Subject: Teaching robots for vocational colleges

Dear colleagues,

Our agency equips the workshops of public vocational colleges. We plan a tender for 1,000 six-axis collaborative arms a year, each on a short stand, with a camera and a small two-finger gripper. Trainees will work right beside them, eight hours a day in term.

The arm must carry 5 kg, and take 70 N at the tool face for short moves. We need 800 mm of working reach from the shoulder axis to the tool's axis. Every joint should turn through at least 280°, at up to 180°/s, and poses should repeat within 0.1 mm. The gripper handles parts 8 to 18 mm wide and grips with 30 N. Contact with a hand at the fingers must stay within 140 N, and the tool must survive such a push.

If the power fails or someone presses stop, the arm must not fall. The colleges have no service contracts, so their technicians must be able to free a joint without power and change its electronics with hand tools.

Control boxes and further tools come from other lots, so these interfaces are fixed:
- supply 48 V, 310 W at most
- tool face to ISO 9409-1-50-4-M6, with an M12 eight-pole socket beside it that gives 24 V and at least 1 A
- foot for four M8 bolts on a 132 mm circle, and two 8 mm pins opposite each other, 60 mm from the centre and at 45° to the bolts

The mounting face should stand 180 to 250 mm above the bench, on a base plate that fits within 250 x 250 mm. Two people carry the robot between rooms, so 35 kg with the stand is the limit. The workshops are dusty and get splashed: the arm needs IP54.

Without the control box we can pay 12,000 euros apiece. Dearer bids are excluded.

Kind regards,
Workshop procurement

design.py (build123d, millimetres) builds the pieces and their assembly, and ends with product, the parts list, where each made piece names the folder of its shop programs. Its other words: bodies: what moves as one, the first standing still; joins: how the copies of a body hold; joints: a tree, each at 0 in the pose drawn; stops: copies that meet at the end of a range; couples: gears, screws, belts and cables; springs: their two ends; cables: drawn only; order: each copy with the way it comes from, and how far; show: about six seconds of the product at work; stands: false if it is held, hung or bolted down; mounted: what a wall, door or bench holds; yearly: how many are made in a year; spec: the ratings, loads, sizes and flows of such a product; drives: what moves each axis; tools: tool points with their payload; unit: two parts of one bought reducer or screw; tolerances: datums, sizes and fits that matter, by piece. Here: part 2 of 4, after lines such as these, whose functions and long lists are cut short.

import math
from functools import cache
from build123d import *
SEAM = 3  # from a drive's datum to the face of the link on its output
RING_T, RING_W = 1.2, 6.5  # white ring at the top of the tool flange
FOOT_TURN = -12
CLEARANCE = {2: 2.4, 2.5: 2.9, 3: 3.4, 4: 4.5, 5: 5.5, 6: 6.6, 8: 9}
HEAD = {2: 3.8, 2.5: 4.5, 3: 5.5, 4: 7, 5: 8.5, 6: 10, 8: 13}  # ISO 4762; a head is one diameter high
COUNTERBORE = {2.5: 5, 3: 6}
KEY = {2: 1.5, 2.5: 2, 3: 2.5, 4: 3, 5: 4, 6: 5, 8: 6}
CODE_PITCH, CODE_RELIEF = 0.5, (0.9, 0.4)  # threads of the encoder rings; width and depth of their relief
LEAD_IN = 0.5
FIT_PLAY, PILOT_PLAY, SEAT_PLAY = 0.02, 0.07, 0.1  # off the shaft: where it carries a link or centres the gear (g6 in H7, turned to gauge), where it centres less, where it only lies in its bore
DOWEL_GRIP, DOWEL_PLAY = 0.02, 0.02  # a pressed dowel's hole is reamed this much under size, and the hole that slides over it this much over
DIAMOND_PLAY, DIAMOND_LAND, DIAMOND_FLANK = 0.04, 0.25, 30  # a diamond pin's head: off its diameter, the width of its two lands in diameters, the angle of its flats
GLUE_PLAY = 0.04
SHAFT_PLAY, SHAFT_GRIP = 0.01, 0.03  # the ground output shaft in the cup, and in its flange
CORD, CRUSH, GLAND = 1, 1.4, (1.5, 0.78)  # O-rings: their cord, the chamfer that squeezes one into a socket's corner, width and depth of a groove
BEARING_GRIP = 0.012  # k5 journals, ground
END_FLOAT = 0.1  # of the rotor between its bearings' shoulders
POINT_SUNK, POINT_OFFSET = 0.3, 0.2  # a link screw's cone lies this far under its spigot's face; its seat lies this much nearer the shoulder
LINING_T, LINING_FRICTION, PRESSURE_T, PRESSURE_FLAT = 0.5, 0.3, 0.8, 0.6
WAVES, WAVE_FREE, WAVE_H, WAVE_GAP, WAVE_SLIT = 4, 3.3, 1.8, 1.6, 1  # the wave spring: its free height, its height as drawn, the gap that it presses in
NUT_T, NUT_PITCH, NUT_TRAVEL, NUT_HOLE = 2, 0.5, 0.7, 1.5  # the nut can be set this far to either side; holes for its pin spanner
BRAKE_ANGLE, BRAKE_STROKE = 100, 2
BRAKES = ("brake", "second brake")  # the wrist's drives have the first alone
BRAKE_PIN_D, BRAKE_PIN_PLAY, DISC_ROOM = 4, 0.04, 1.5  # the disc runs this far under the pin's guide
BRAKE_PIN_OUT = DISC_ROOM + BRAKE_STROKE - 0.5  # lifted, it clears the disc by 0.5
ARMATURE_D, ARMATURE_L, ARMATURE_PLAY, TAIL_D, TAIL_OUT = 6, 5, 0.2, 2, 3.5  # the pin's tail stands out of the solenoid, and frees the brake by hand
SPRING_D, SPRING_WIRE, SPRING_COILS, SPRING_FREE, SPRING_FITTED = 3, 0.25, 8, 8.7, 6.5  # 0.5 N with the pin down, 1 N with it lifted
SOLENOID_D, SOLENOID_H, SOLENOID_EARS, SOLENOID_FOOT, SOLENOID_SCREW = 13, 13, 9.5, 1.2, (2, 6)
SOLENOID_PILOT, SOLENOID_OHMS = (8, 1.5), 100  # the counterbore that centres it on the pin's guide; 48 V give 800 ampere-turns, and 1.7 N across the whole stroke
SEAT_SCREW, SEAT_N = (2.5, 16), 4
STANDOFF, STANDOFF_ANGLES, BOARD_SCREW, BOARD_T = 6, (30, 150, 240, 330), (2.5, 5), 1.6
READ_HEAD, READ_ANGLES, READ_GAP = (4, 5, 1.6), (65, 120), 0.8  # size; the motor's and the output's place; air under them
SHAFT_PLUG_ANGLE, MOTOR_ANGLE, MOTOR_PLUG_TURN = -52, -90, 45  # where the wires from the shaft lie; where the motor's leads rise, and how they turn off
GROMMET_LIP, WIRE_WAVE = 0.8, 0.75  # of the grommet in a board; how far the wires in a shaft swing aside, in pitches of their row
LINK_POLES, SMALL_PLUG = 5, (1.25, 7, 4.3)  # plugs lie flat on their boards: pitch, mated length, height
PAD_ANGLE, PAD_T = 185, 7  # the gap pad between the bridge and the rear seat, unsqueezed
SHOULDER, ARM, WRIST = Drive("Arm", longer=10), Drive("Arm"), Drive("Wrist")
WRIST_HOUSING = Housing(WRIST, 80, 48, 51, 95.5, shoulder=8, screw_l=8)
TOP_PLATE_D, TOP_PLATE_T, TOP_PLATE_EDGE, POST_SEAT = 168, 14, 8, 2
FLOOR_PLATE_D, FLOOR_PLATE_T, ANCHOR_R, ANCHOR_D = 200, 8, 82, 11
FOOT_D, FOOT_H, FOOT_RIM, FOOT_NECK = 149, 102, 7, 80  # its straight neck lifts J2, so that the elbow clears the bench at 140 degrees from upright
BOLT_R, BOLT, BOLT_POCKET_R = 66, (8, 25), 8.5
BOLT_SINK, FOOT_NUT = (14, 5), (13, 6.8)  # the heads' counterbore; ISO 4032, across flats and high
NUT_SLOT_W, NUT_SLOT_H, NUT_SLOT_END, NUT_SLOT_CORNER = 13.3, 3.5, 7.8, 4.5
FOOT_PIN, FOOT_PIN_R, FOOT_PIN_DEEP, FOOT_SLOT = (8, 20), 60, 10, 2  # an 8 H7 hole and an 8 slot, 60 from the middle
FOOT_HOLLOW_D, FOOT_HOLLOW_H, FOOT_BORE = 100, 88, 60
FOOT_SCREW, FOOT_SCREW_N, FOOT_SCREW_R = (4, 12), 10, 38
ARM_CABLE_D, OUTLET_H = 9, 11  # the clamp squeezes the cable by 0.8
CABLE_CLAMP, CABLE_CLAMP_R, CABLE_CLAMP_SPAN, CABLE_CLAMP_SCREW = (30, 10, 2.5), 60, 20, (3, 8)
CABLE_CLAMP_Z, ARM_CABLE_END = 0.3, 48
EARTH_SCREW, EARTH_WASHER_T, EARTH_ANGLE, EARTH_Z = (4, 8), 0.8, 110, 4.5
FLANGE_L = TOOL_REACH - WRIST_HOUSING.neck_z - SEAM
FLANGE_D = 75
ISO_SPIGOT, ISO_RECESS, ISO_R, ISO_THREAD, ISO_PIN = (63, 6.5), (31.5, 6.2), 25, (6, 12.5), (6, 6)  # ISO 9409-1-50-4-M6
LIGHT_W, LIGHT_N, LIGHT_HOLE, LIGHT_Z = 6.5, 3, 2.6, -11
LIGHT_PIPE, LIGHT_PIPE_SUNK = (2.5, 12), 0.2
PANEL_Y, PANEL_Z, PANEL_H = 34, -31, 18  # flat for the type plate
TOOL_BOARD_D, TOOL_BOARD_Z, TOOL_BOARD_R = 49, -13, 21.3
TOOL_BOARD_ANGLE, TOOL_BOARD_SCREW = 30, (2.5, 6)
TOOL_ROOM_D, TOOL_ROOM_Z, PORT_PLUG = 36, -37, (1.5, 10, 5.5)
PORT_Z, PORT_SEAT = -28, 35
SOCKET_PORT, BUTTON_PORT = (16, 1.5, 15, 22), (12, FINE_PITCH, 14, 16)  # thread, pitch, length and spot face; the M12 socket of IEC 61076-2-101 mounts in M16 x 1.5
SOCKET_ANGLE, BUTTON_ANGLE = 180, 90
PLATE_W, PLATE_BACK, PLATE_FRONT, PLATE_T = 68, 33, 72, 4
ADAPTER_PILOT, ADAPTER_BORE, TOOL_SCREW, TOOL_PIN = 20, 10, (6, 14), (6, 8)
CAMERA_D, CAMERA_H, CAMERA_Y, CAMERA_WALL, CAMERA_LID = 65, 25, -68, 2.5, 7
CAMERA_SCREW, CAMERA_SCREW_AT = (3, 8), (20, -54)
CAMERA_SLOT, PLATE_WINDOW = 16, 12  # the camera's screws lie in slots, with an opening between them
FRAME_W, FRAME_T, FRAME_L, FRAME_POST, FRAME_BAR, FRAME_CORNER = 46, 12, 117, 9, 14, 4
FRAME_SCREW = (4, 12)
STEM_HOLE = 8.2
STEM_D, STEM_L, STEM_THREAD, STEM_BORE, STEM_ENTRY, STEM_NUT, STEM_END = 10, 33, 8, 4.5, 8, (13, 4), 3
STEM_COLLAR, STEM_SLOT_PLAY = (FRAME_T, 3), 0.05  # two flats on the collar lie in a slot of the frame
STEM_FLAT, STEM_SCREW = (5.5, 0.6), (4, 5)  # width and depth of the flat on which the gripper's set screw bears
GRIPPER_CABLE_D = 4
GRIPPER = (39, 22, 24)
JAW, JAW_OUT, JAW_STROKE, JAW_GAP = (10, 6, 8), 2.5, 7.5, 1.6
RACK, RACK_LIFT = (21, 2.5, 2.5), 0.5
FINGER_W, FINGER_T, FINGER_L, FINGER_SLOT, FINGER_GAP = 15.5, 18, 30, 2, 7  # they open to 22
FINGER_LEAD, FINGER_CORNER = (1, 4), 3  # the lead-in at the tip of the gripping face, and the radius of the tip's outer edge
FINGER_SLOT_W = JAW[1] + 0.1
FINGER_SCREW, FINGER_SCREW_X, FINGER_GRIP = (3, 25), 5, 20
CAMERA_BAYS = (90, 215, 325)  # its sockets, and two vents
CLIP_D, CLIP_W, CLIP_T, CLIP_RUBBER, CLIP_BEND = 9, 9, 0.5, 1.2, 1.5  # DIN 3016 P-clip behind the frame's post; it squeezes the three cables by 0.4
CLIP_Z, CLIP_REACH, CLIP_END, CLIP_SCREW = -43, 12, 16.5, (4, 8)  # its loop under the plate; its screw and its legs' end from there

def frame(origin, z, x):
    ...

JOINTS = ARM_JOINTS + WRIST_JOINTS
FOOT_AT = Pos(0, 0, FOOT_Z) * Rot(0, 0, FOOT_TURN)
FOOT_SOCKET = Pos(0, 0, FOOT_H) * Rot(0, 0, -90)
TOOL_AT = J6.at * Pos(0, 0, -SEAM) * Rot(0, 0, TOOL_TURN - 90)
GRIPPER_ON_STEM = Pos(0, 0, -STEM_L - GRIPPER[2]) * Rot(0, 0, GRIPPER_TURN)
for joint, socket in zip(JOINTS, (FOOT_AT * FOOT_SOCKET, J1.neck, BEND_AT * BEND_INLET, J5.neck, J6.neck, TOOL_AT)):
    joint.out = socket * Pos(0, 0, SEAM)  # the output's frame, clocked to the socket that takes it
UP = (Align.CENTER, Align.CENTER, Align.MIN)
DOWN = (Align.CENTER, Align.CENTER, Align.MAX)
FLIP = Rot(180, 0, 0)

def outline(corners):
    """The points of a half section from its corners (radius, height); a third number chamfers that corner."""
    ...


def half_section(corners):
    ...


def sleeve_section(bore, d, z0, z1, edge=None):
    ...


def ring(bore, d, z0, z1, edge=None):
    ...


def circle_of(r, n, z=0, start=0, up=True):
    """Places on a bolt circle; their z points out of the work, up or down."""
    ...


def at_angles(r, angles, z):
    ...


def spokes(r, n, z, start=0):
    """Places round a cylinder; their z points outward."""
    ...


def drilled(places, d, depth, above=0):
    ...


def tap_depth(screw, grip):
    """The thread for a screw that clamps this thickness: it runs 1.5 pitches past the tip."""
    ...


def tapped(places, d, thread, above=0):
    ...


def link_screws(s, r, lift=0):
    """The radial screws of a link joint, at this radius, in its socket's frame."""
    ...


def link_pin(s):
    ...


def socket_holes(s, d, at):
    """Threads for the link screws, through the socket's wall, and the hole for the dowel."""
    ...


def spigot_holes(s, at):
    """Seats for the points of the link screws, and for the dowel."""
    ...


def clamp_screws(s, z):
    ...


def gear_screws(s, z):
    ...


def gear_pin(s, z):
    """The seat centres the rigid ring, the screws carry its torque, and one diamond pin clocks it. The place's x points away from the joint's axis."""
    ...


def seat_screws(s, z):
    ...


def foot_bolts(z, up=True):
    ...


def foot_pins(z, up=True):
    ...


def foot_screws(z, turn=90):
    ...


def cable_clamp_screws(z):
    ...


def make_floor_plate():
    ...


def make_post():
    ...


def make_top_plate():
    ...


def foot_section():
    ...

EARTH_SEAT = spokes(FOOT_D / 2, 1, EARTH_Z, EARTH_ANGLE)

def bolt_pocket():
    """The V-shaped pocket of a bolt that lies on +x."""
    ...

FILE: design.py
def nut_slot():
    """It keeps the nut of a bolt that lies on +x from turning, and is open outward"""
    with BuildSketch() as slot:
        with Locations((BOLT_R - NUT_SLOT_END, 0)):
            RectangleRounded(FOOT_D / 2 - BOLT_R + NUT_SLOT_END + NUT_SLOT_CORNER, NUT_SLOT_W, NUT_SLOT_CORNER, align=(Align.MIN, Align.CENTER))
    return slot.sketch


def pin_slot():
    with BuildSketch() as slot:
        with Locations((-FOOT_PIN_R, 0)):
            SlotCenterToCenter(FOOT_SLOT, FOOT_PIN[0] + PILOT_PLAY)
    return slot.sketch


def cable_outlet():
    with BuildSketch() as outlet:
        with Locations((0, FOOT_D / 2 - 9)):
            SlotCenterToCenter(36, ARM_CABLE_D + 1, rotation=90)
    return outlet.sketch


def clamp_bed():
    with BuildSketch() as bed:
        with Locations((0, CABLE_CLAMP_R)):
            SlotOverall(CABLE_CLAMP[0] + 1, CABLE_CLAMP[1] + 1)
    return bed.sketch


def make_foot():
    with BuildPart() as part:
        revolve(half_section(foot_section()), Axis.Z)
        for place in circle_of(0, 4, FOOT_RIM, 45):
            extrude(place * Pos(0, 0, NUT_SLOT_H) * bolt_pocket(), amount=FOOT_H, mode=Mode.SUBTRACT)
            extrude(place * nut_slot(), amount=NUT_SLOT_H, mode=Mode.SUBTRACT)
        drilled(foot_bolts(FOOT_RIM), CLEARANCE[BOLT[0]], FOOT_RIM)
        drilled(foot_pins(0, up=False)[:1], FOOT_PIN[0], FOOT_PIN_DEEP + 0.6)
        extrude(pin_slot(), amount=FOOT_PIN_DEEP, mode=Mode.SUBTRACT)
        extrude(cable_outlet(), amount=OUTLET_H, mode=Mode.SUBTRACT)
        extrude(clamp_bed(), amount=CABLE_CLAMP[2] + CABLE_CLAMP_Z, mode=Mode.SUBTRACT)
        tapped(cable_clamp_screws(CABLE_CLAMP[2] + CABLE_CLAMP_Z), CABLE_CLAMP_SCREW[0], tap_depth(CABLE_CLAMP_SCREW, CABLE_CLAMP[2]))
        drilled(foot_screws(FOOT_HOLLOW_H), CLEARANCE[FOOT_SCREW[0]], FOOT_H - ARM.spigot_l - FOOT_HOLLOW_H)
        drilled([FOOT_SOCKET * link_pin(ARM)], ARM.pin[0], FOOT_H - ARM.spigot_l - FOOT_HOLLOW_H)
        tapped(EARTH_SEAT, EARTH_SCREW[0], tap_depth(EARTH_SCREW, EARTH_WASHER_T))
    return part.part


def countersunk(places, d, depth):
    """Holes for ISO 10642 screws."""
    drilled(places, CLEARANCE[d], depth)
    with Locations(*places):
        Cone(0, 1.12 * d, 1.12 * d, align=DOWN, mode=Mode.SUBTRACT)


def make_cable_clamp():
    with BuildPart() as part:
        with BuildSketch():
            SlotOverall(*CABLE_CLAMP[:2])
        extrude(amount=CABLE_CLAMP[2])
        countersunk([Pos(0, -CABLE_CLAMP_R) * place for place in cable_clamp_screws(0)], CABLE_CLAMP_SCREW[0], CABLE_CLAMP[2])
    return part.part


# ---------------------------------------------------------------- made pieces of a drive, at their heights in the joint
def cup_places(s, z, up, pins):
    count = s.cup_n + 2
    return [place for k, place in enumerate(circle_of(s.cup_r, count, z, up=up)) if (2 * k % count == 0) == pins]


def cup_screws(s, z, up=True):
    return cup_places(s, z, up, pins=False)


def cup_pins(s, z):
    return cup_places(s, z, True, pins=True)


def retainer_screws(s, z, up=True):
    return circle_of(s.retainer_r, s.retainer_n, z, 180 / s.retainer_n, up)


def cam_screws(s, z):
    return circle_of(s.cam_r, s.cam_n, z, 45, up=False)


def flange_section(s, on_foot):
    """Spigot for the next link, track of the lip seal, and hub in the output bearing. In the foot the spigot only centres, as screws draw its face down."""
    spigot, seal, hub, bore = (s.spigot_d - (PILOT_PLAY if on_foot else s.spigot_play)) / 2, s.seal[0] / 2, s.roller[0] / 2, s.shaft_d / 2
    throat, recess = s.shaft_bore / 2, s.recess_d / 2
    return [(throat, s.recess_z), (recess, s.recess_z), (recess, s.hollow_z, LEAD_IN), (s.hollow_d / 2, s.hollow_z), (s.hollow_d / 2, s.flange_z, LEAD_IN),
            (spigot, s.flange_z, s.spigot_edge), (spigot, -SEAM, 0.3), (seal, -SEAM), (seal, s.roller_z, 0.8), (hub, s.roller_z), (hub, s.hub_top, LEAD_IN),
            (bore, s.hub_top, LEAD_IN), (bore, s.shaft_z), (throat, s.shaft_z)]


def cup_pin_depth(s):
    return s.hub_top - s.cup_pin_z + 0.5


@cache
def output_flange(s, on_foot=False):
    with BuildPart() as part:
        revolve(half_section(flange_section(s, on_foot)), Axis.Z)
        drilled(cup_screws(s, s.hub_top), CLEARANCE[s.cup_screw[0]], s.hub_top - s.recess_z)
        drilled(cup_pins(s, s.hub_top), s.cup_pin[0] + DOWEL_PLAY, cup_pin_depth(s))
        drilled(retainer_screws(s, s.hub_top), CLEARANCE[s.retainer_screw[0]], s.hub_top - s.hollow_z)
        if on_foot:
            drilled(foot_screws(s.flange_z, 0), FOOT_SCREW[0], s.spigot_l)
            drilled([Pos(0, 0, -SEAM) * link_pin(s) * FLIP], s.pin[0], s.pin[1] / 2)
        else:
            spigot_holes(s, Pos(0, 0, -SEAM))
    return part.part


def shaft_section(s, stock=0):
    """A ground tube that is pressed into the flange, centres the cup, and has a thread for the output's encoder ring at its far end."""
    bore, seat, r, thread = s.shaft_bore / 2, (s.shaft_d + SHAFT_GRIP) / 2 + stock, (s.shaft_d - SHAFT_PLAY) / 2, shaft_thread_z(s)
    step = [(seat, thread - 1), (r, thread)] if stock else [(seat, s.hub_top), (r, s.hub_top)]
    return [(bore, s.shaft_z), (seat, s.shaft_z, 0.3), *step, (r, s.shaft_top, 0.3), (bore, s.shaft_top)]


def shaft_thread_z(s):
    return s.shaft_top - s.code_thread - 2 * CODE_PITCH


@cache
def output_shaft(s):
    with BuildPart() as part:
        revolve(half_section(shaft_section(s)), Axis.Z)
    return part.part


def liner(s):
    return ring(s.shaft_bore - 2 * s.liner_wall, s.shaft_bore - 0.2, s.shaft_z + 0.2, s.shaft_top - 0.2)


def clamp_section(s):
    """The lip seal goes in from outside, up to a shoulder."""
    r, seat, shoulder = (s.clamp_d - SEAT_PLAY) / 2, s.seal[1] / 2, s.clamp_z + s.seal[2]
    return [(seat, s.clamp_z, 0.3), (r, s.clamp_z, 0.3), (r, s.roller_z, 0.3), (seat - 1, s.roller_z), (seat - 1, shoulder), (seat, shoulder)]


@cache
def clamp_ring(s):
    with BuildPart() as part:
        revolve(half_section(clamp_section(s)), Axis.Z)
        drilled(clamp_screws(s, s.clamp_z), COUNTERBORE[s.clamp_screw[0]], s.clamp_seat - s.clamp_z)
        drilled(clamp_screws(s, s.clamp_z), CLEARANCE[s.clamp_screw[0]], s.roller_z - s.clamp_z)
    return part.part


def retainer_section(s):
    bore, spigot, r = s.boss_d / 2 + LEAD_IN, (s.roller[0] - FIT_PLAY) / 2, s.retainer_d / 2
    return [(bore, s.retainer_z, 0.3), (spigot, s.retainer_z, LEAD_IN), (spigot, s.roller_top), (r, s.roller_top, 0.3), (r, s.retainer_top, 0.3), (bore, s.retainer_top, 0.3)]


@cache
def retainer(s):
    """Its own screws draw its rim onto the output bearing's inner ring; its spigot stays clear of the flange's hub."""
    with BuildPart() as part:
        revolve(half_section(retainer_section(s)), Axis.Z)
        drilled(retainer_screws(s, s.retainer_top), s.retainer_screw[0], s.retainer_top - s.retainer_z)
    return part.part


def spacer_section(s):
    return sleeve_section(s.shaft_d + SEAT_PLAY, s.boss_d, s.hub_top, s.cup_z, 0.3)


@cache
def cup_spacer(s):
    """It stands on the flange's hub, inside the retainer, and carries the cup."""
    with BuildPart() as part:
        revolve(half_section(spacer_section(s)), Axis.Z)
        drilled(cup_screws(s, s.cup_z), CLEARANCE[s.cup_screw[0]], s.cup_z - s.hub_top)
        drilled(cup_pins(s, s.cup_z), s.cup_pin[0] - DOWEL_GRIP, s.cup_z - s.hub_top)
    return part.part


def cup_washer_outline(s):
    with BuildSketch() as plan:
        Circle(s.boss_d / 2)
        Circle(s.shaft_d / 2 + 0.2, mode=Mode.SUBTRACT)
    return plan.sketch


@cache
def cup_washer(s):
    """It lies inside the cup and is the nut of the cup's screws. The dowels are pressed into it and into the spacer, and keep the three together."""
    with BuildPart() as part:
        extrude(cup_washer_outline(s), amount=s.washer_t)
        drilled(cup_screws(s, s.washer_t), s.cup_screw[0], s.washer_t)
        drilled(cup_pins(s, s.washer_t), s.cup_pin[0] - DOWEL_GRIP, s.washer_t)
    return part.part


def rotor_section(s, grooves=True, stock=0):
    """Front journal, collar, seat of the magnets, seat of the brake disc with the thread of its nut, rear journal, thread of the encoder ring; inside, the seats of pilot bearing and seal."""
    bore, journal, disc, magnets = s.rotor_bore / 2, (s.ball[0] + BEARING_GRIP) / 2 + stock, s.disc_bore / 2, (s.magnet_bore - GLUE_PLAY) / 2
    shoulder, code, pilot, seal = s.ball[0] / 2 + 1.2, s.code_bore / 2, (s.pilot[1] - BEARING_GRIP) / 2 - stock, s.inner_seal[1] / 2
    root, run_out, seal_z = code - CODE_RELIEF[1], s.code_seat + CODE_RELIEF[0], s.pilot_z - s.inner_seal[2]
    relief = [(root, s.code_seat), (root, run_out), (code, run_out)] if grooves else [(code, s.code_seat)]
    return [(bore, s.rotor_z, 0.3), (journal, s.rotor_z, LEAD_IN), (journal, s.web_top), (shoulder, s.web_top), (shoulder, s.web_top + 1.5), (magnets + 1.5, s.web_top + 1.5),
            (magnets + 1.5, s.magnet_z), (magnets, s.magnet_z), (magnets, s.clutch_z, 0.3), (disc, s.clutch_z), (disc, s.rear_z, 0.3), (journal, s.rear_z), (journal, s.code_seat, 0.3),
            *relief, (code, s.rotor_top, 0.3), (pilot, s.rotor_top, 0.3), (pilot, s.pilot_z), (seal, s.pilot_z), (seal, seal_z), (bore, seal_z)]


def rotor_flat(s):
    """What is milled off each side of the brake's seat, to drive the pressure washer."""
    with BuildSketch() as flat:
        with Locations((s.disc_bore / 2 - PRESSURE_FLAT, 0)):
            RectangleRounded(8, 18, 3, align=(Align.MIN, Align.CENTER))
    return flat.sketch


def cam_thread(s):
    return tap_depth(s.cam_screw, s.rotor_z - s.gear_z)


@cache
def rotor_shaft(s):
    with BuildPart() as part:
        revolve(half_section(rotor_section(s)), Axis.Z)
        tapped(cam_screws(s, s.rotor_z), s.cam_screw[0], cam_thread(s))
        for place in circle_of(0, 2, s.flat_z):
            extrude(place * rotor_flat(s), amount=s.seat_t, mode=Mode.SUBTRACT)
    return part.part


@cache
def brake_disc(s):
    root, tip, start, step = s.spoke_w / 2, s.spoke_tip / 2, s.disc_waist - 1, 360 / s.spoke_n
    first = sum(s.brake_angles) / len(s.brake_angles) + step / 2  # drawn with every pin between spokes
    with BuildPart() as part:
        with BuildSketch() as plan:
            with BuildLine():
                for k in range(s.spoke_n):
                    ThreePointArc(*[Vector(r, 0).rotate(Axis.Z, first + (k + on) * step) for r, on in ((s.disc_root, 0), (s.disc_waist, 0.5), (s.disc_root, 1))])
            make_face()
            with PolarLocations(0, s.spoke_n, first):
                Polygon((start, -root), (s.disc_tip, -tip), (s.disc_tip, tip), (start, root), align=None)
            fillet([corner for corner in plan.vertices() if Vector(corner).length < s.disc_tip], s.spoke_fillet)
            Circle(s.disc_bore / 2 + s.disc_play, mode=Mode.SUBTRACT)
        extrude(amount=s.disc_t)
    return part.part


@cache
def pressure_washer(s):
    with BuildPart() as part:
        with BuildSketch():
            Circle(s.disc_bore / 2 + 0.1)
            Rectangle(s.disc_bore - 2 * PRESSURE_FLAT + 0.2, s.pressure_d, mode=Mode.INTERSECT)
        bore = extrude(amount=PRESSURE_T, mode=Mode.PRIVATE)
        Cylinder(s.pressure_d / 2, PRESSURE_T, align=UP)
        add(bore, mode=Mode.SUBTRACT)
    return part.part


def nut_section(s, bore):
    r = s.pressure_d / 2
    return [(bore / 2, 0, 0.2), (r, 0, 0.2), (r, NUT_T), (bore / 2, NUT_T)]


def nut_holes(s):
    return circle_of((s.disc_bore + s.pressure_d) / 4, 2, NUT_T)


@cache
def clutch_nut(s):
    """The keyed washer keeps the disc's drag off it; the wave spring's friction and thread locker keep its setting."""
    with BuildPart() as part:
        revolve(half_section(nut_section(s, s.disc_bore)), Axis.Z)
        drilled(nut_holes(s), NUT_HOLE, NUT_T)
    return part.part


def brake_places(s, z):
    return at_angles(s.brake_r, s.brake_angles, z)


def solenoid_screws(s, z):
    return [place * Pos(0, y, 0) for place in brake_places(s, z) for y in (-SOLENOID_EARS, SOLENOID_EARS)]


def standoffs(s, z):
    return at_angles(s.standoff_r, STANDOFF_ANGLES, z)


STANDOFF_THREAD = tap_depth((BOARD_SCREW[0], STANDOFF), 0)


def seat_section(s):
    """Its skirt centres it in the stator's bore, and keeps all wires off the brake disc."""
    r, bearing, shoulder = s.room_d / 2 - 2 * SEAT_PLAY, s.ball[1] / 2, s.rear_z + s.ball[2] + END_FLOAT
    skirt, pilot = s.skirt_bore / 2, (s.motor_d + GLUE_PLAY - FIT_PLAY) / 2
    return [(s.seat_hollow / 2, s.rear_z), (s.seat_hollow / 2, s.seat_z), (skirt, s.seat_z), (skirt, s.skirt_z), (pilot, s.skirt_z, LEAD_IN), (pilot, s.seat_z), (r, s.seat_z, LEAD_IN),
            (r, s.seat_top, 0.3), (s.lip_d / 2, s.seat_top), (s.lip_d / 2, shoulder), (bearing, shoulder), (bearing, s.rear_z, 0.3)]


NOTCH_ANGLES, BOARD_NOTCH = (0, MOTOR_ANGLE), 2.5  # the board's notches are this much deeper, for the wires' bends


def wire_notch(s, deeper=0):
    with BuildSketch() as notch:
        with Locations((s.notch_x - deeper, 0)):
            RectangleRounded(s.room_d / 2 + 4 - s.notch_x + deeper, s.notch_w, 3.5, align=(Align.MIN, Align.CENTER))
    return notch.sketch


@cache
def rear_seat(s):
    with BuildPart() as part:
        revolve(half_section(seat_section(s)), Axis.Z)
        for place in at_angles(0, NOTCH_ANGLES, 0):
            extrude(place * wire_notch(s), amount=s.seat_top, mode=Mode.SUBTRACT)
        drilled(seat_screws(s, s.seat_top), CLEARANCE[SEAT_SCREW[0]], s.seat_t)
        drilled(brake_places(s, s.seat_top), BRAKE_PIN_D, s.seat_top - s.skirt_z)
        drilled(brake_places(s, s.seat_top), *SOLENOID_PILOT)
        tapped(solenoid_screws(s, s.seat_top), SOLENOID_SCREW[0], tap_depth(SOLENOID_SCREW, SOLENOID_FOOT))
        tapped(standoffs(s, s.seat_top), BOARD_SCREW[0], STANDOFF_THREAD)
    return part.part


def brake_pin_section(s):
    """The hardened nose runs in the rear seat; the soft head is the solenoid's armature, and stops in the seat's counterbore."""
    nose, head, tail = (BRAKE_PIN_D - BRAKE_PIN_PLAY) / 2, ARMATURE_D / 2, TAIL_D / 2
    tip, stop, top = -s.seat_t - BRAKE_PIN_OUT, -SOLENOID_PILOT[1], SOLENOID_H + TAIL_OUT
    return [(0, tip), (nose, tip, 0.3), (nose, stop), (head, stop), (head, ARMATURE_L, 0.2), (tail, ARMATURE_L), (tail, top, 0.3), (0, top)]


def brake_pin(s):
    with BuildPart() as part:
        revolve(half_section(brake_pin_section(s)), Axis.Z)
    return part.part


def make_arm_brake_pin():
    return brake_pin(ARM)


def make_wrist_brake_pin():
    return brake_pin(WRIST)


def make_brake_spring():
    return ring(SPRING_D - 2 * SPRING_WIRE, SPRING_D, 0, SPRING_FITTED)


class Plug:
    """A board socket with its plug. Its place is the middle of its mouth, on the board; the wires leave along x."""

    def __init__(p, place, size, poles):
        p.place, p.size, p.poles = place, size, poles
        p.pitch, p.length, p.height = size
        p.width, p.wire_z = poles * p.pitch + 2, 0.4 * p.height


@cache
def board_plugs(s):
    aside, bend = Pos(0, s.plug[0] / 2), s.wire_bend + 0.5
    return {"shaft": Plug(Rot(0, 0, SHAFT_PLUG_ANGLE + 180) * Pos(-s.shaft_plug_r, 0) * aside, s.plug, LINK_POLES),
            "neck": Plug(Pos(s.riser - bend, 0) * aside, s.plug, LINK_POLES),
            "motor": Plug(Rot(0, 0, MOTOR_ANGLE) * Pos(s.winding_r, 0) * Rot(0, 0, MOTOR_PLUG_TURN) * Pos(-bend - s.plug[0], 0), s.plug, 3),
            **{name: Plug(place * Rot(0, 0, turn) * Pos(-SOLENOID_D - 4, 0), SMALL_PLUG, 2) for name, place, turn in zip(BRAKES, brake_places(s, 0), (70, -40))}}


def wire_grip(s):
    """The middle of the board's top face, with x the way in which the shaft's wires leave their plug."""
    return Pos(0, 0, s.board_top) * Rot(0, 0, SHAFT_PLUG_ANGLE + 180)


def pad_place(s, z):
    return Rot(0, 0, PAD_ANGLE) * Pos(s.pad_r, 0, z)


def read_heads(s):
    """The motor's and the output's read head, over their rings."""
    radii = ((s.code_bore + s.code_d) / 4, (s.code_bore + s.shaft_bore) / 4)
    return [Rot(0, 0, angle) * Pos(r, 0) for angle, r in zip(READ_ANGLES, radii)]


def board_outline(s):
    with BuildSketch() as plan:
        Circle(s.board_d / 2)
        Circle(s.board_hole / 2, mode=Mode.SUBTRACT)
        with Locations(*at_angles(0, NOTCH_ANGLES, 0)):
            add(wire_notch(s, BOARD_NOTCH), mode=Mode.SUBTRACT)
        with Locations(*brake_places(s, 0)):
            Circle(SOLENOID_D / 2 + 0.75, mode=Mode.SUBTRACT)
    return plan.sketch


@cache
def drive_board(s):
    with BuildPart() as part:
        extrude(board_outline(s), amount=BOARD_T)
        drilled(standoffs(s, BOARD_T), BOARD_SCREW[0] + 0.2, BOARD_T)
    return part.part


def make_base_output_flange():
    return output_flange(ARM, on_foot=True)


def make_arm_output_flange():
    return output_flange(ARM)


def make_wrist_output_flange():
    return output_flange(WRIST)


def make_shoulder_output_shaft():
    return output_shaft(SHOULDER)


def make_arm_output_shaft():
    return output_shaft(ARM)


def make_wrist_output_shaft():
    return output_shaft(WRIST)


def make_shoulder_liner():
    return liner(SHOULDER)


def make_arm_liner():
    return liner(ARM)


def make_wrist_liner():
    return liner(WRIST)


def make_arm_clamp_ring():
    return clamp_ring(ARM)


def make_wrist_clamp_ring():
    return clamp_ring(WRIST)


def make_arm_retainer():
    return retainer(ARM)


def make_wrist_retainer():
    return retainer(WRIST)


def make_arm_cup_spacer():
    return cup_spacer(ARM)


def make_wrist_cup_spacer():
    return cup_spacer(WRIST)


def make_arm_cup_washer():
    return cup_washer(ARM)


def make_wrist_cup_washer():
    return cup_washer(WRIST)


def make_shoulder_rotor_shaft():
    return rotor_shaft(SHOULDER)


def make_arm_rotor_shaft():
    return rotor_shaft(ARM)


def make_wrist_rotor_shaft():
    return rotor_shaft(WRIST)


def make_arm_brake_disc():
    return brake_disc(ARM)


def make_wrist_brake_disc():
    return brake_disc(WRIST)


def make_arm_pressure_washer():
    return pressure_washer(ARM)


def make_wrist_pressure_washer():
    return pressure_washer(WRIST)


def make_arm_clutch_nut():
    return clutch_nut(ARM)


def make_wrist_clutch_nut():
    return clutch_nut(WRIST)


def make_arm_rear_seat():
    return rear_seat(ARM)


def make_wrist_rear_seat():
    return rear_seat(WRIST)


def make_arm_drive_board():
    return drive_board(ARM)


def make_wrist_drive_board():
    return drive_board(WRIST)

# ---------------------------------------------------------------- bought pieces of a drive
@cache
def roller_ring(s, outer):
    """A ring of the crossed roller bearing; the row of rollers is one ridge on the inner ring"""
    p, h, low, high = s.roller_pitch / 2, s.roller_d * 0.7, s.roller_z, s.roller_top
    mid = (low + high) / 2
    if outer:
        corners = [(p + 0.25, low), (s.roller[1] / 2, low, 0.6), (s.roller[1] / 2, high, 0.6), (p + 0.25, high), (p + 0.25, mid + h), (p + 0.25 + h, mid), (p + 0.25, mid - h)]
    else:
        corners = [(s.roller[0] / 2, low, 0.6), (p - 0.25, low), (p - 0.25, mid - h), (p, mid - h), (p + h, mid), (p, mid + h), (p - 0.25, mid + h), (p - 0.25, high), (s.roller[0] / 2, high, 0.6)]
    with BuildPart() as part:
        revolve(half_section(corners), Axis.Z)
    return part.part


@cache
def ball_ring(size, outer):
    """A ring of a sealed thin ball bearing; the row of balls is one bead on the inner ring"""
    bore, d, width = size
    pitch, ball = (bore + d) / 4, (d - bore) / 4
    r0, r1 = (pitch + 0.3 * ball, d / 2) if outer else (bore / 2, pitch - 0.3 * ball)
    with BuildPart() as part:
        with BuildSketch(Plane.XZ):
            Polygon(*outline([(r0, 0, 0.1 if outer else 0.45), (r1, 0, 0.45 if outer else 0.1), (r1, width, 0.45 if outer else 0.1), (r0, width, 0.1 if outer else 0.45)]), align=None)
            with Locations((pitch, width / 2)):
                Circle(ball / 2 + (0.04 if outer else 0), mode=Mode.SUBTRACT if outer else Mode.ADD)
        revolve(axis=Axis.Z)
    return part.part


@cache
def lip_seal(size):
    """Its lip points along z, toward the grease."""
    r0, r1, high = size[0] / 2, size[1] / 2, size[2]
    wall = (r1 - r0) / 4
    with BuildPart() as part:
        revolve(half_section([(r0 + wall, 0), (r1, 0, 0.3), (r1, high), (r1 - wall, high), (r1 - wall, 1), (r0 + 1.5 * wall, 1), (r0 + 0.9 * wall, high - 0.4), (r0, high - 0.6), (r0, high - 1)]), Axis.Z)
    return part.part


@cache
def o_ring(bore):
    with BuildPart() as part:
        Torus((bore + CORD) / 2, CORD / 2)
    return part.part


@cache
def rigid_ring(s):
    with BuildPart() as part:  # the 202 and 200 teeth of ring and cup are drawn as smooth faces
        revolve(half_section([(0.501 * s.gear_pitch, s.gear_z), (s.gear_d / 2, s.gear_z, 0.6), (s.gear_d / 2, s.web_z, 0.6), (0.501 * s.gear_pitch, s.web_z)]), Axis.Z)
        drilled(gear_screws(s, s.gear_z), CLEARANCE[s.gear_screw[0]], s.gear_w)
        drilled([gear_pin(s, s.gear_z)], s.pin[0], s.gear_w)
    return part.part


@cache
def flexible_cup(s):
    r, t, low, boss, bore = 0.4965 * s.gear_pitch, 0.012 * s.gear_pitch, s.cup_z, s.boss_d / 2, s.shaft_d / 2
    with BuildPart() as part:
        revolve(half_section([(bore, low), (boss, low), (boss, low + t / 2), (r - 4 * t, low + t / 2), (r - t / 2, low + 4 * t), (r - t / 2, s.gear_z - t), (r, s.gear_z), (r, s.web_z),
                              (r - 1.5 * t, s.web_z), (r - 1.5 * t, low + 4.5 * t), (r - 4.5 * t, low + 1.5 * t), (boss, low + 1.5 * t), (boss, low + s.boss_t), (bore, low + s.boss_t)]), Axis.Z)
        drilled(cup_screws(s, s.washer_z), CLEARANCE[s.cup_screw[0]], s.boss_t)
        drilled(cup_pins(s, s.washer_z), s.cup_pin[0] + SEAT_PLAY, s.boss_t)  # the shaft centres the cup, and the dowelled spacer and washer grip both faces of its boss
    return part.part


@cache
def wave_generator(s):
    """The hollow cam with its flexible ball bearing; its oval of a few tenths is drawn round"""
    r, race, ball = 0.475 * s.gear_pitch, 0.41 * s.gear_pitch, 0.07 * s.gear_pitch
    bore, pilot, middle = s.rotor_bore / 2, s.ball[0] / 2 + BEARING_GRIP, (s.gear_z + s.cam_top) / 2
    with BuildPart() as part:
        revolve(half_section([(bore, s.gear_z), (r, s.gear_z, LEAD_IN), (r, s.cam_top), (race + 0.4 * ball, s.cam_top), (race + 0.4 * ball, middle), (race - 0.4 * ball, middle),
                              (race - 0.4 * ball, s.cam_top), (pilot, s.cam_top, 0.3), (pilot, s.rotor_z), (bore, s.rotor_z)]), Axis.Z)
        with Locations(*circle_of(race, 23, middle)):
            Sphere(ball / 2)
        drilled(cam_screws(s, s.gear_z), CLEARANCE[s.cam_screw[0]], s.rotor_z - s.gear_z)
    return part.part


STATOR_SLOTS, ROTOR_POLES, AIR_GAP = 18, 20, 0.6


@cache
def stator_stack(s):
    with BuildPart() as part:
        with BuildSketch(Plane.XY.offset(s.stack_z)):
            Circle(s.motor_d / 2)
            Circle(s.gap_d / 2, mode=Mode.SUBTRACT)
            with PolarLocations(s.gap_d / 2, STATOR_SLOTS, 180 / STATOR_SLOTS):
                Rectangle(2.4, 1.2, mode=Mode.SUBTRACT)
        extrude(amount=s.stack)
    return part.part


@cache
def stator_windings(s):
    bore, d = s.gap_d + 2.6, s.motor_d - 2 * s.motor_rim
    with BuildPart() as part:
        for z0, z1 in ((s.stack_z, s.stack_z - s.overhang), (s.stack_z + s.stack, s.winding_top)):
            revolve(half_section([(bore / 2, z0), (d / 2, z0), (d / 2, z1, 1.2), (bore / 2, z1, 1.2)]), Axis.Z)
            with Locations(*circle_of((bore + d) / 4, STATOR_SLOTS, z1, 180 / STATOR_SLOTS)):
                Box((d - bore) / 2 + 2, 1, 1.5 * s.overhang, mode=Mode.SUBTRACT)  # between the coils
    return part.part


@cache
def magnet_rotor(s):
    r = s.gap_d / 2 - AIR_GAP
    with BuildPart() as part:
        with BuildSketch(Plane.XY.offset(s.magnet_z)):
            Circle(r)
            Circle(s.magnet_bore / 2, mode=Mode.SUBTRACT)
            with PolarLocations(r, ROTOR_POLES):
                Rectangle(r - s.magnet_bore / 2, 0.5, mode=Mode.SUBTRACT)
        extrude(amount=s.magnet_l)
    return part.part


def lining(s):
    return ring(s.disc_bore + 0.2, s.lining_d, 0, LINING_T)


@cache
def wave_washer(s):
    """Its waves are drawn as flat steps, and nearer its working height than its free one"""
    with BuildPart() as part:
        revolve(half_section(sleeve_section(s.disc_bore + 0.4, s.pressure_d, 0, WAVE_H)), Axis.Z)
        for z, start in ((WAVE_H - s.wave_t, 0), (WAVE_H, 180 / WAVES)):
            with Locations(*circle_of(s.disc_bore / 2, WAVES, z, start)):
                Box(10, 0.34 * s.disc_bore, WAVE_H - s.wave_t, align=DOWN, mode=Mode.SUBTRACT)
        Box(s.pressure_d, WAVE_SLIT, WAVE_H, align=(Align.MIN, Align.CENTER, Align.MIN), mode=Mode.SUBTRACT)
    return part.part


@cache
def make_solenoid():
    with BuildPart() as part:
        with BuildSketch():
            SlotCenterToCenter(2 * SOLENOID_EARS, 5, rotation=90)
        extrude(amount=SOLENOID_FOOT)
        Cylinder(SOLENOID_D / 2, SOLENOID_H, align=UP)
        Cylinder((SOLENOID_PILOT[0] - FIT_PLAY) / 2, SOLENOID_PILOT[1] - 0.2, align=DOWN)
        for d, depth in ((ARMATURE_D + ARMATURE_PLAY, BRAKE_STROKE + ARMATURE_L), (SPRING_D + 0.3, ARMATURE_L + SPRING_FITTED), (TAIL_D + 0.3, SOLENOID_H)):
            drilled([FLIP], d, depth, above=SOLENOID_PILOT[1])
        drilled([Pos(0, y, SOLENOID_FOOT) for y in (-SOLENOID_EARS, SOLENOID_EARS)], CLEARANCE[SOLENOID_SCREW[0]], SOLENOID_FOOT)
    return part.part


def spanner_slots(r, z):
    with Locations(*circle_of(r, 2, z)):
        Box(1.6, 2, 2, mode=Mode.SUBTRACT)


@cache
def motor_code_ring(s):
    """It screws onto the rotor shaft, down to a shoulder."""
    bore, hub, r = s.code_bore / 2, s.ball[0] / 2 + 0.8, s.code_d / 2
    with BuildPart() as part:
        revolve(half_section([(bore, s.code_seat), (hub, s.code_seat), (hub, s.code_z), (r, s.code_z, 0.2), (r, s.code_top, 0.2), (bore, s.code_top, 0.2)]), Axis.Z)
        spanner_slots(r, s.code_top)
    return part.part


@cache
def output_code_ring(s):
    """Its hub screws onto the output shaft until its lip meets the shaft's end; the lip keeps the liner in."""
    bore, hub, lip, r = s.shaft_d / 2, s.pilot[1] / 2 - 0.8, s.shaft_bore / 2 - s.liner_wall, s.code_bore / 2 - 0.5
    low, under = s.shaft_top - s.code_thread, s.rotor_top + 0.4
    with BuildPart() as part:
        revolve(half_section([(bore, low), (hub, low), (hub, under), (r, under), (r, s.code_top), (lip, s.code_top, 0.4), (lip, s.shaft_top), (bore, s.shaft_top)]), Axis.Z)
        spanner_slots(r, s.code_top)
    return part.part


@cache
def gap_pad(s):
    with BuildPart() as part:
        Box(*s.pad, PAD_T, align=UP)
    return part.part


@cache
def make_read_head():
    with BuildPart() as part:
        Box(*READ_HEAD, align=DOWN)
    return part.part


def wire_holes(s, z, depth):
    """A grommet's three holes, and the slit by which it goes round the wires once they are laid. J3's are for the wrist's thinner wires, but are drawn like J1's and J2's"""
    drilled([Pos(0, row * s.plug[0], z) for row in (-1, 0, 1)], s.wire, depth)
    with Locations((0, -s.plug[0], 0)):
        Box(0.1, s.shaft_d, s.shaft_d, align=(Align.CENTER, Align.MIN, Align.CENTER), mode=Mode.SUBTRACT)


@cache
def grommet(s):
    r, bore, low = s.shaft_bore / 2 + 0.3, s.shaft_bore / 2 - s.liner_wall, s.recess_z - 1.2
    with BuildPart() as part:
        revolve(half_section([(0, low), (r + 0.9, low, 0.4), (r + 0.9, s.recess_z), (r, s.recess_z), (r, s.shaft_z, 0.3), (bore, s.shaft_z), (bore, s.recess_z), (0, s.recess_z)]), Axis.Z)
        wire_holes(s, s.recess_z, s.recess_z - low)
    return part.part


@cache
def board_grommet(s):
    """It snaps into the board's middle and grips the wires there, so that the joint twists them between its two grommets and not at their plug."""
    r, low = s.board_hole / 2, -BOARD_T - GROMMET_LIP
    lip, dish = r + GROMMET_LIP, r - GROMMET_LIP
    with BuildPart() as part:
        revolve(half_section([(0, low), (lip, low, 0.4), (lip, -BOARD_T), (r, -BOARD_T), (r, 0), (lip, 0), (lip, GROMMET_LIP, 0.4), (dish, GROMMET_LIP), (dish, 0), (0, 0)]), Axis.Z)
        wire_holes(s, 0, -low)
    return part.part


@cache
def plug_body(size, poles):
    p, behind = Plug(Location(), size, poles), (Align.MAX, Align.CENTER, Align.MIN)
    with BuildPart() as part:
        with Locations((-0.4 * p.length, 0, 0)):
            Box(0.6 * p.length, p.width, 2 * p.wire_z, align=behind)
        with Locations((0, 0, 0.5)):
            Box(0.5 * p.length, p.width - 1.2, 2 * p.wire_z - 1, align=behind)
        with Locations((-0.1 * p.length, 0, p.wire_z)):
            Box(0.6 * p.length, 1.2 * p.pitch, p.height - p.wire_z, align=behind)  # key and latch
    return part.part


def plug(p):
    return plug_body(p.size, p.poles)


@cache
def make_standoff():
    with BuildPart() as part:
        with BuildSketch():
            RegularPolygon(2.5, 6, major_radius=False)
        extrude(amount=STANDOFF)
        Cylinder(BOARD_SCREW[0] / 2, STANDOFF, align=DOWN)
        drilled([Pos(0, 0, STANDOFF)], BOARD_SCREW[0], STANDOFF - 1.5)
    return part.part


def key_socket(d, top, depth):
    with BuildSketch(Plane.XY.offset(top - depth)) as socket:
        RegularPolygon(KEY[d] / 2, 6, major_radius=False)
    return socket.sketch


@cache
def cap_screw(size):
    d, length = size
    with BuildPart() as part:
        revolve(half_section([(0, -length), (d / 2, -length, 0.12 * d), (d / 2, 0), (HEAD[d] / 2, 0), (HEAD[d] / 2, d, 0.1 * d), (0, d)]), Axis.Z)
        extrude(key_socket(d, d, 0.55 * d), amount=d, mode=Mode.SUBTRACT)
    return part.part


def countersunk_screw(size):
    d, length = size
    with BuildPart() as part:
        revolve(half_section([(0, -length), (d / 2, -length, 0.1 * d), (d / 2, -0.62 * d), (1.12 * d, 0), (0, 0)]), Axis.Z)
        with BuildSketch():
            RegularPolygon((KEY[d] - 0.5) / 2, 6, major_radius=False)
        extrude(amount=-0.44 * d, mode=Mode.SUBTRACT)
    return part.part


def set_screw(size):
    d, length = size
    with BuildPart() as part:
        revolve(half_section([(0, -length), (d / 2, -length, 0.12 * d), (d / 2, 0), (0, 0)]), Axis.Z)
        with BuildSketch():
            RegularPolygon(d / 4, 6, major_radius=False)
        extrude(amount=-d / 2, mode=Mode.SUBTRACT)
    return part.part


@cache
def link_screw(size):
    """ISO 4027; its origin is where the cone begins."""
    d, (point, top) = size[0], link_screw_ends(size)
    with BuildPart() as part:
        revolve(half_section([(0, point), (d / 2 + point, point), (d / 2, 0), (d / 2, top), (0, top)]), Axis.Z)
        with BuildSketch(Plane.XY.offset(top)):
            RegularPolygon(d / 4, 6, major_radius=False)
        extrude(amount=-0.6 * d, mode=Mode.SUBTRACT)
    return part.part


def link_screw_ends(size):
    d, length = size
    return -3 * d / 8, length - 3 * d / 8


@cache
def nut(d, size):
    across, high = size
    with BuildPart() as part:
        with BuildSketch():
            RegularPolygon(across / 2, 6, major_radius=False)
            Circle(d / 2, mode=Mode.SUBTRACT)
        extrude(amount=high)
    return part.part


@cache
def dowel(size):
    d, length = size
    with BuildPart() as part:
        revolve(half_section([(0, 0), (d / 2, 0, 0.1 * d), (d / 2, length, 0.1 * d), (0, length)]), Axis.Z)
    return part.part


@cache
def diamond_pin(size):
    """Its lower half is a round shank. The head bears on two lands, along y, and is relieved along x."""
    d, length = size
    head, land, shank = (d - DIAMOND_PLAY) / 2, DIAMOND_LAND * d / 2, length / 2
    edge, slope = math.sqrt(head ** 2 - land ** 2), math.tan(math.radians(DIAMOND_FLANK))
    with BuildPart() as part:
        revolve(half_section([(0, 0), (d / 2, 0, 0.1 * d), (d / 2, shank), (head, shank), (head, length, 0.1 * d), (0, length)]), Axis.Z)
        with BuildSketch(Plane.XY.offset(shank)):
            Circle(d)
            Polygon((land + edge * slope, 0), (0, edge + land / slope), (-land - edge * slope, 0), (0, -edge - land / slope), align=None, mode=Mode.SUBTRACT)
        extrude(amount=length - shank, mode=Mode.SUBTRACT)
    return part.part


# ---------------------------------------------------------------- tool flange; its origin is the middle of its rim
def iso_threads(z, up=False):
    return circle_of(ISO_R, 4, z, 45, up)


def iso_pin(z):
    return Pos(0, ISO_R, z)


def tool_board_screws(z):
    return circle_of(TOOL_BOARD_R, 3, z, TOOL_BOARD_ANGLE)


TOOL_BOARD_PLUGS = {"shaft": Plug(Rot(0, 0, -90) * Pos(-2, WRIST.plug[0], BOARD_T), WRIST.plug, LINK_POLES),
                    "socket": Plug(Pos(-4, -3.5) * FLIP, PORT_PLUG, 8), "button": Plug(Pos(-7, 7) * FLIP, SMALL_PLUG, 2)}
LIGHT_HOLES = spokes(FLANGE_D / 2, LIGHT_N, LIGHT_Z, TOOL_BOARD_ANGLE + 60)
PORTS = [spokes(PORT_SEAT, 1, PORT_Z, angle)[0] for angle in (SOCKET_ANGLE, BUTTON_ANGLE)]


def tool_flange_section():
    socket, collar, body, spigot, room = WRIST.spigot_d / 2, WRIST_HOUSING.d / 2 - RING_T, FLANGE_D / 2, ISO_SPIGOT[0] / 2 - 0.01, TOOL_BOARD_D / 2 + 0.5
    step, recess = ISO_SPIGOT[1] - FLANGE_L, ISO_RECESS[1] - FLANGE_L
    return [(0, recess), (ISO_RECESS[0] / 2, recess), (ISO_RECESS[0] / 2, -FLANGE_L, LEAD_IN), (spigot, -FLANGE_L, LEAD_IN), (spigot, step), (body, step, 1), (body, -RING_W),
            (collar, -RING_W), (collar, 0, 0.3), (socket, 0, LEAD_IN), (socket, -WRIST.spigot_l), (room, -WRIST.spigot_l), (room, TOOL_BOARD_Z),
            (TOOL_ROOM_D / 2, TOOL_BOARD_Z), (TOOL_ROOM_D / 2, TOOL_ROOM_Z), (0, TOOL_ROOM_Z)]


def make_tool_flange():
    with BuildPart() as part:
        revolve(half_section(tool_flange_section()), Axis.Z)
        with Locations((0, -PANEL_Y, PANEL_Z)):
            Box(FLANGE_D, 10, PANEL_H, align=(Align.CENTER, Align.MAX, Align.CENTER), mode=Mode.SUBTRACT)
        socket_holes(WRIST, WRIST_HOUSING.d, Location())
        tapped(iso_threads(-FLANGE_L), *ISO_THREAD)
        drilled([iso_pin(-FLANGE_L) * FLIP], *ISO_PIN)
        tapped(tool_board_screws(TOOL_BOARD_Z), TOOL_BOARD_SCREW[0], tap_depth(TOOL_BOARD_SCREW, BOARD_T))
        drilled(LIGHT_HOLES, LIGHT_HOLE, (FLANGE_D - TOOL_BOARD_D) / 2 + 1)
        for port, (d, pitch, length, face) in zip(PORTS, (SOCKET_PORT, BUTTON_PORT)):
            drilled([port], face, 0, above=5)
            drilled([port], d, PORT_SEAT - TOOL_ROOM_D / 2 + 3)
    return part.part


def make_light_ring():
    return ring(FLANGE_D + 0.2, WRIST_HOUSING.d - 2, 0, LIGHT_W)


def make_light_pipe():
    with BuildPart() as part:
        Cylinder(LIGHT_PIPE[0] / 2, LIGHT_PIPE[1], align=DOWN)
    return part.part


def make_tool_board():
    with BuildPart() as part:
        Cylinder(TOOL_BOARD_D / 2, BOARD_T, align=UP)
        drilled(tool_board_screws(BOARD_T), TOOL_BOARD_SCREW[0] + 0.2, BOARD_T)
    return part.part


def make_tool_socket():
    r, length = SOCKET_PORT[0] / 2, SOCKET_PORT[2]
    with BuildPart() as part:
        revolve(half_section([(0, -length), (r, -length, 0.8), (r, 0), (10, 0), (10, 4, 0.5), (6, 4), (6, -5), (4.2, -5), (4.2, 3), (0, 3)]), Axis.Z)
        with Locations(*circle_of(9, 2, 2.5)):
            Box(2, 20, 2, align=(Align.MIN, Align.CENTER, Align.MIN), mode=Mode.SUBTRACT)  # flats for the spanner
        drilled([Pos(0, 0, 3), *circle_of(2.75, 7, 3)], 1.1, 5)
    return part.part


def make_drag_button():
    r, length = BUTTON_PORT[0] / 2, BUTTON_PORT[2]
    with BuildPart() as part:
        revolve(half_section([(0, -length), (r, -length), (r, 0), (7.5, 0), (7.5, 2.5, 0.8), (4.8, 2.5), (4.8, 1.5), (4.4, 1.5), (4.4, 2.8, 0.3), (0, 2.8)]), Axis.Z)
    return part.part


# ---------------------------------------------------------------- camera bracket and gripper
def frame_screws(z):
    return circle_of((FRAME_W - FRAME_POST) / 2, 2, z)


def camera_screws(z):
    return [Pos(side * CAMERA_SCREW_AT[0], CAMERA_SCREW_AT[1], z) for side in (-1, 1)]


CLIP_PLACE = frame(((FRAME_POST - FRAME_W) / 2, FRAME_T / 2, CLIP_Z), (0, 1, 0), (0, 0, 1))
CLIP_SCREW_AT = CLIP_PLACE * Pos(CLIP_REACH, 0, 0)
CLIP_H = CLIP_T + CLIP_RUBBER + CLIP_D / 2  # the middle of its loop, over the post


def adapter_section():
    spigot, pilot = (ISO_RECESS[0] - PILOT_PLAY) / 2, (ADAPTER_PILOT - GLUE_PLAY) / 2
    return [(ADAPTER_BORE / 2, 0.5), (pilot, 0.5, LEAD_IN), (pilot, PLATE_T), (spigot, PLATE_T), (spigot, PLATE_T + 5, LEAD_IN), (ADAPTER_BORE / 2, PLATE_T + 5)]


def make_adapter():  # centres the camera plate in the flange's recess
    with BuildPart() as part:
        revolve(half_section(adapter_section()), Axis.Z)
    return part.part


def camera_plate_outline():
    with BuildSketch() as plan:
        with Locations((0, PLATE_BACK)):
            RectangleRounded(PLATE_W, PLATE_BACK + PLATE_FRONT, 3, align=(Align.CENTER, Align.MAX))
        with Locations(*camera_screws(0)):
            SlotCenterToCenter(CAMERA_SLOT, CLEARANCE[CAMERA_SCREW[0]], rotation=90, mode=Mode.SUBTRACT)
        with Locations((0, CAMERA_SCREW_AT[1])):
            Circle(PLATE_WINDOW / 2, mode=Mode.SUBTRACT)
    return plan.sketch


def make_camera_plate():
    with BuildPart() as part:
        extrude(camera_plate_outline(), amount=PLATE_T)
        drilled([Pos(0, 0, PLATE_T)], ADAPTER_PILOT, PLATE_T)
        drilled(iso_threads(PLATE_T, up=True), CLEARANCE[TOOL_SCREW[0]], PLATE_T)
        drilled([iso_pin(PLATE_T)], TOOL_PIN[0], PLATE_T)
        countersunk(frame_screws(PLATE_T), FRAME_SCREW[0], PLATE_T)
    return part.part


def make_camera():
    r = CAMERA_D / 2
    with BuildPart() as part:
        with Locations((0, CAMERA_Y)):
            Cylinder(r, CAMERA_H, align=DOWN)
        fillet(part.faces().sort_by(Axis.Z)[-1].edges(), 3)
        fillet(part.faces().sort_by(Axis.Z)[0].edges(), 2)
        with Locations(*[Pos(0, CAMERA_Y) * place for angle in CAMERA_BAYS for place in spokes(r, 1, -CAMERA_H / 2 - 2, angle)]):
            Box(14, 20, 10, mode=Mode.SUBTRACT)  # bays
        drilled([Pos(0, CAMERA_Y, -CAMERA_LID)], CAMERA_D - 2 * CAMERA_WALL, CAMERA_H)
        drilled(camera_screws(0), CAMERA_SCREW[0], 6)
    return part.part


def make_camera_core():
    with BuildPart() as part:
        with Locations((0, CAMERA_Y, -CAMERA_LID)):
            Cylinder(CAMERA_D / 2 - CAMERA_WALL, CAMERA_H - CAMERA_LID, align=DOWN)
        drilled([Pos(0, CAMERA_Y, -CAMERA_H) * FLIP * Pos(x, 0) for x in (-14, 0, 14)], 9, 0.5)  # lenses
    return part.part


def frame_outline():
    with BuildSketch(Plane.XZ) as plan:
        Rectangle(FRAME_W, FRAME_L, align=(Align.CENTER, Align.MAX))
        with Locations((0, FRAME_BAR - FRAME_L)):
            RectangleRounded(FRAME_W - 2 * FRAME_POST, 2 * FRAME_L, FRAME_CORNER, align=(Align.CENTER, Align.MIN), mode=Mode.SUBTRACT)
    return plan.sketch


def make_gripper_frame():
    with BuildPart() as part:
        extrude(frame_outline(), amount=FRAME_T / 2, both=True)
        tapped(frame_screws(0), FRAME_SCREW[0], tap_depth(FRAME_SCREW, PLATE_T))
        tapped([CLIP_SCREW_AT], CLIP_SCREW[0], tap_depth(CLIP_SCREW, 2 * CLIP_T))
        drilled([Pos(0, 0, -FRAME_L) * FLIP], STEM_HOLE, FRAME_BAR)
        with Locations((0, 0, -FRAME_L)):
            Box(STEM_D + STEM_SLOT_PLAY, FRAME_T, STEM_COLLAR[1], align=UP, mode=Mode.SUBTRACT)
    return part.part


def make_clip_band():
    """Its legs are drawn shut, as the screw holds them."""
    with BuildPart() as part:
        with BuildSketch(Plane.XZ) as side:
            with Locations((0, CLIP_H)):
                Circle(CLIP_H)
            Rectangle(CLIP_END, 2 * CLIP_T, align=(Align.MIN, Align.MIN))
            fillet(side.vertices().sort_by_distance((CLIP_H / 2, 2 * CLIP_T))[0], CLIP_BEND)
            with Locations((0, CLIP_H)):
                Circle(CLIP_H - CLIP_T, mode=Mode.SUBTRACT)
        extrude(amount=CLIP_W / 2, both=True)
        fillet(part.edges().filter_by(Axis.Z).group_by(Axis.X)[-1], 0.4 * CLIP_W)
        drilled([Pos(CLIP_REACH, 0, 2 * CLIP_T)], CLEARANCE[CLIP_SCREW[0]], 2 * CLIP_T)
    return part.part


def make_clip_liner():
    with BuildPart() as part:
        with BuildSketch(Plane.XZ):
            with Locations((0, CLIP_H)):
                Circle(CLIP_D / 2 + CLIP_RUBBER)
                Circle(CLIP_D / 2, mode=Mode.SUBTRACT)
        extrude(amount=CLIP_W / 2 + CLIP_RUBBER, both=True)
    return part.part


STEM_TOP = FRAME_BAR + STEM_NUT[1] + STEM_END
GRIPPER_SCREW_AT = Pos(0, STEM_D / 2 - STEM_FLAT[1], GRIPPER[2] - STEM_ENTRY / 2) * Rot(-90, 0, 0)
STEM_SCREW_AT = GRIPPER_ON_STEM * GRIPPER_SCREW_AT


def stem_section():
    """A hollow stem for the gripper's cable: a plain end in the gripper, a collar and an M8 x 1 thread in the frame."""
    bore, thread, r, collar, low = STEM_BORE / 2, STEM_THREAD / 2, (STEM_D - FIT_PLAY) / 2, STEM_COLLAR[0] / 2, -STEM_L - STEM_ENTRY
    return [(bore, low), (r, low, LEAD_IN), (r, 0), (collar, 0), (collar, STEM_COLLAR[1]), (thread, STEM_COLLAR[1]), (thread, STEM_TOP, 0.7), (bore, STEM_TOP)]


def make_stem():
    with BuildPart() as part:
        revolve(half_section(stem_section()), Axis.Z)
        with Locations(*circle_of(STEM_D / 2, 2)):
            Box(STEM_D, 2 * STEM_D, STEM_COLLAR[1], align=(Align.MIN, Align.CENTER, Align.MIN), mode=Mode.SUBTRACT)
        with Locations(STEM_SCREW_AT):
            Box(STEM_D, STEM_FLAT[0], STEM_D, align=UP, mode=Mode.SUBTRACT)
    return part.part


def make_stem_nut():
    return nut(STEM_THREAD, STEM_NUT)


def make_cable_boot():
    cable, stem = GRIPPER_CABLE_D / 2, STEM_THREAD / 2 - 0.15
    with BuildPart() as part:
        revolve(half_section([(stem, -STEM_END), (stem + 1.2, -STEM_END), (stem + 1.2, 1), (cable + 0.8, 4), (cable, 4), (cable, 0), (stem, 0)]), Axis.Z)
    return part.part


def jaw_profile(play=0):
    """The T of a jaw, and of the slot that it runs in."""
    wide, high = JAW[1] / 2 + play, JAW[2] - JAW_OUT + play
    half = [(wide, -JAW_OUT), (wide, high - 3 - 2 * play), (wide + 2, high - 3 - 2 * play), (wide + 2, high)]
    with BuildSketch(Plane.YZ.offset(JAW_GAP / 2)) as profile:
        Polygon(*half, *[(-y, z) for y, z in reversed(half)], align=None)
    return profile.sketch


def make_gripper_body():
    with BuildPart() as part:
        Box(*GRIPPER, align=UP)
        fillet(part.edges().filter_by(Axis.Z), 4)
        chamfer(part.faces().sort_by(Axis.Z)[-1].edges(), 1.5)
        for turn in (0, 180):
            extrude(Rot(0, 0, turn) * jaw_profile(0.05), amount=JAW[0] + JAW_STROKE, mode=Mode.SUBTRACT)
        with Locations((0, 0, JAW[2] - JAW_OUT)):
            Box(2 * (JAW_GAP / 2 + JAW[0] + JAW_STROKE), JAW[1] + 0.1, RACK_LIFT + RACK[2] + 0.05, align=UP, mode=Mode.SUBTRACT)
        drilled([Pos(0, 0, GRIPPER[2])], STEM_D, STEM_ENTRY)
        drilled([GRIPPER_SCREW_AT], STEM_SCREW[0], 1, above=GRIPPER[1] / 2)
    return part.part


def make_gripper_jaw():
    with BuildPart() as part:
        extrude(jaw_profile(), amount=JAW[0])
        with Locations((JAW_GAP / 2 + JAW[0], JAW[1] / 2, JAW[2] - JAW_OUT)):
            Box(JAW[0], RACK[1], RACK_LIFT, align=(Align.MAX, Align.MAX, Align.MIN))
            with Locations((0, 0, RACK_LIFT)):
                Box(*RACK, align=(Align.MAX, Align.MAX, Align.MIN))
        drilled([Pos(FINGER_GAP / 2 + FINGER_SCREW_X, 0, -JAW_OUT) * FLIP], FINGER_SCREW[0], 6.5)
    return part.part


def finger_outline():
    lead_x, lead_z = FINGER_LEAD
    with BuildSketch() as side:
        Polygon((0, 0), (0, lead_z - FINGER_L), (lead_x, -FINGER_L), (FINGER_W, -FINGER_L), (FINGER_W, 0), align=None)
        fillet(side.vertices().sort_by_distance((FINGER_W, -FINGER_L))[0], FINGER_CORNER)
    return side.sketch


def make_finger():
    """Its gripping face is x = 0; the slot in its top takes the jaw."""
    with BuildPart() as part:
        extrude(Plane.XZ * finger_outline(), amount=FINGER_T / 2, both=True)
        Box(3 * FINGER_W, FINGER_SLOT_W, FINGER_SLOT, align=DOWN, mode=Mode.SUBTRACT)
        tip = [Pos(FINGER_SCREW_X, 0, -FINGER_L) * FLIP]
        drilled(tip, COUNTERBORE[FINGER_SCREW[0]], FINGER_L - FINGER_SLOT - FINGER_GRIP)
        drilled(tip, CLEARANCE[FINGER_SCREW[0]], FINGER_L)
    return part.part


def cable_plug(size):
    d, length = size
    with BuildPart() as part:
        revolve(half_section([(0, 0), (0.3 * d, 0), (0.42 * d, 0.3 * length), (0.42 * d, 0.7 * length), (d / 2, 0.7 * length, 0.5), (d / 2, length, 0.5), (0.38 * d, length),
                              (0.38 * d, 0.85 * length), (0, 0.85 * length)]), Axis.Z)
    return part.part


def make_earth_washer():
    return ring(4.3, 9, 0, EARTH_WASHER_T)


# ---------------------------------------------------------------- assembly
HERE = [Location()]
TOOL_BOARD_AT = TOOL_AT * Pos(0, 0, TOOL_BOARD_Z)


def in_cases(joints, places=HERE):
    return [j.at * place for j in joints for place in places]


def on_outputs(joints, places=HERE):
    return [j.out * place for j in joints for place in places]


def at_heights(joints, heights):
    return [j.at * Pos(0, 0, z) for j in joints for z in heights(j.drive)]


def plugs(joints, *names):
    return [j.at * Pos(0, 0, j.drive.board_top) * board_plugs(j.drive)[name].place for j in joints for name in names]


def brakes(z):
    return [j.at * place for j in JOINTS for place in brake_places(j.drive, j.drive.seat_top + z)]


def each_joint(places):
    return [j.at * place for j in JOINTS for place in places(j.drive)]


def link_dowel(s):
    return link_pin(s) * Pos(0, 0, -s.pin[1] / 2)


def screw_points(s, sockets):
    return [socket * place for socket in sockets for place in link_screws(s, s.spigot_d / 2 - POINT_SUNK)]


def link_o_ring(s):
    return Pos(0, 0, CORD / 2 - s.spigot_l)


def gear_dowel(s):
    return gear_pin(s, s.web_z + s.pin[1] / 2)


if __name__ == "__main__":
    assembly = Compound(children=[
        Rot(0, 0, FOOT_TURN) * make_floor_plate(),  # Floor plate-1
        Pos(0, 0, FLOOR_PLATE_T) * make_post(),  # Post-1
        FOOT_AT * make_top_plate(),  # Top plate-1
        FOOT_AT * make_foot(),  # Foot-1
        *[FOOT_AT * place * dowel(FOOT_PIN) for place in foot_pins(FOOT_PIN_DEEP - FOOT_PIN[1] - 1)],  # Foot pin
        *[FOOT_AT * place * cap_screw(BOLT) for place in foot_bolts(BOLT_SINK[1] - TOP_PLATE_T, up=False)],  # Foot bolt
        *[FOOT_AT * place * nut(BOLT[0], FOOT_NUT) for place in foot_bolts(FOOT_RIM)],  # Foot nut
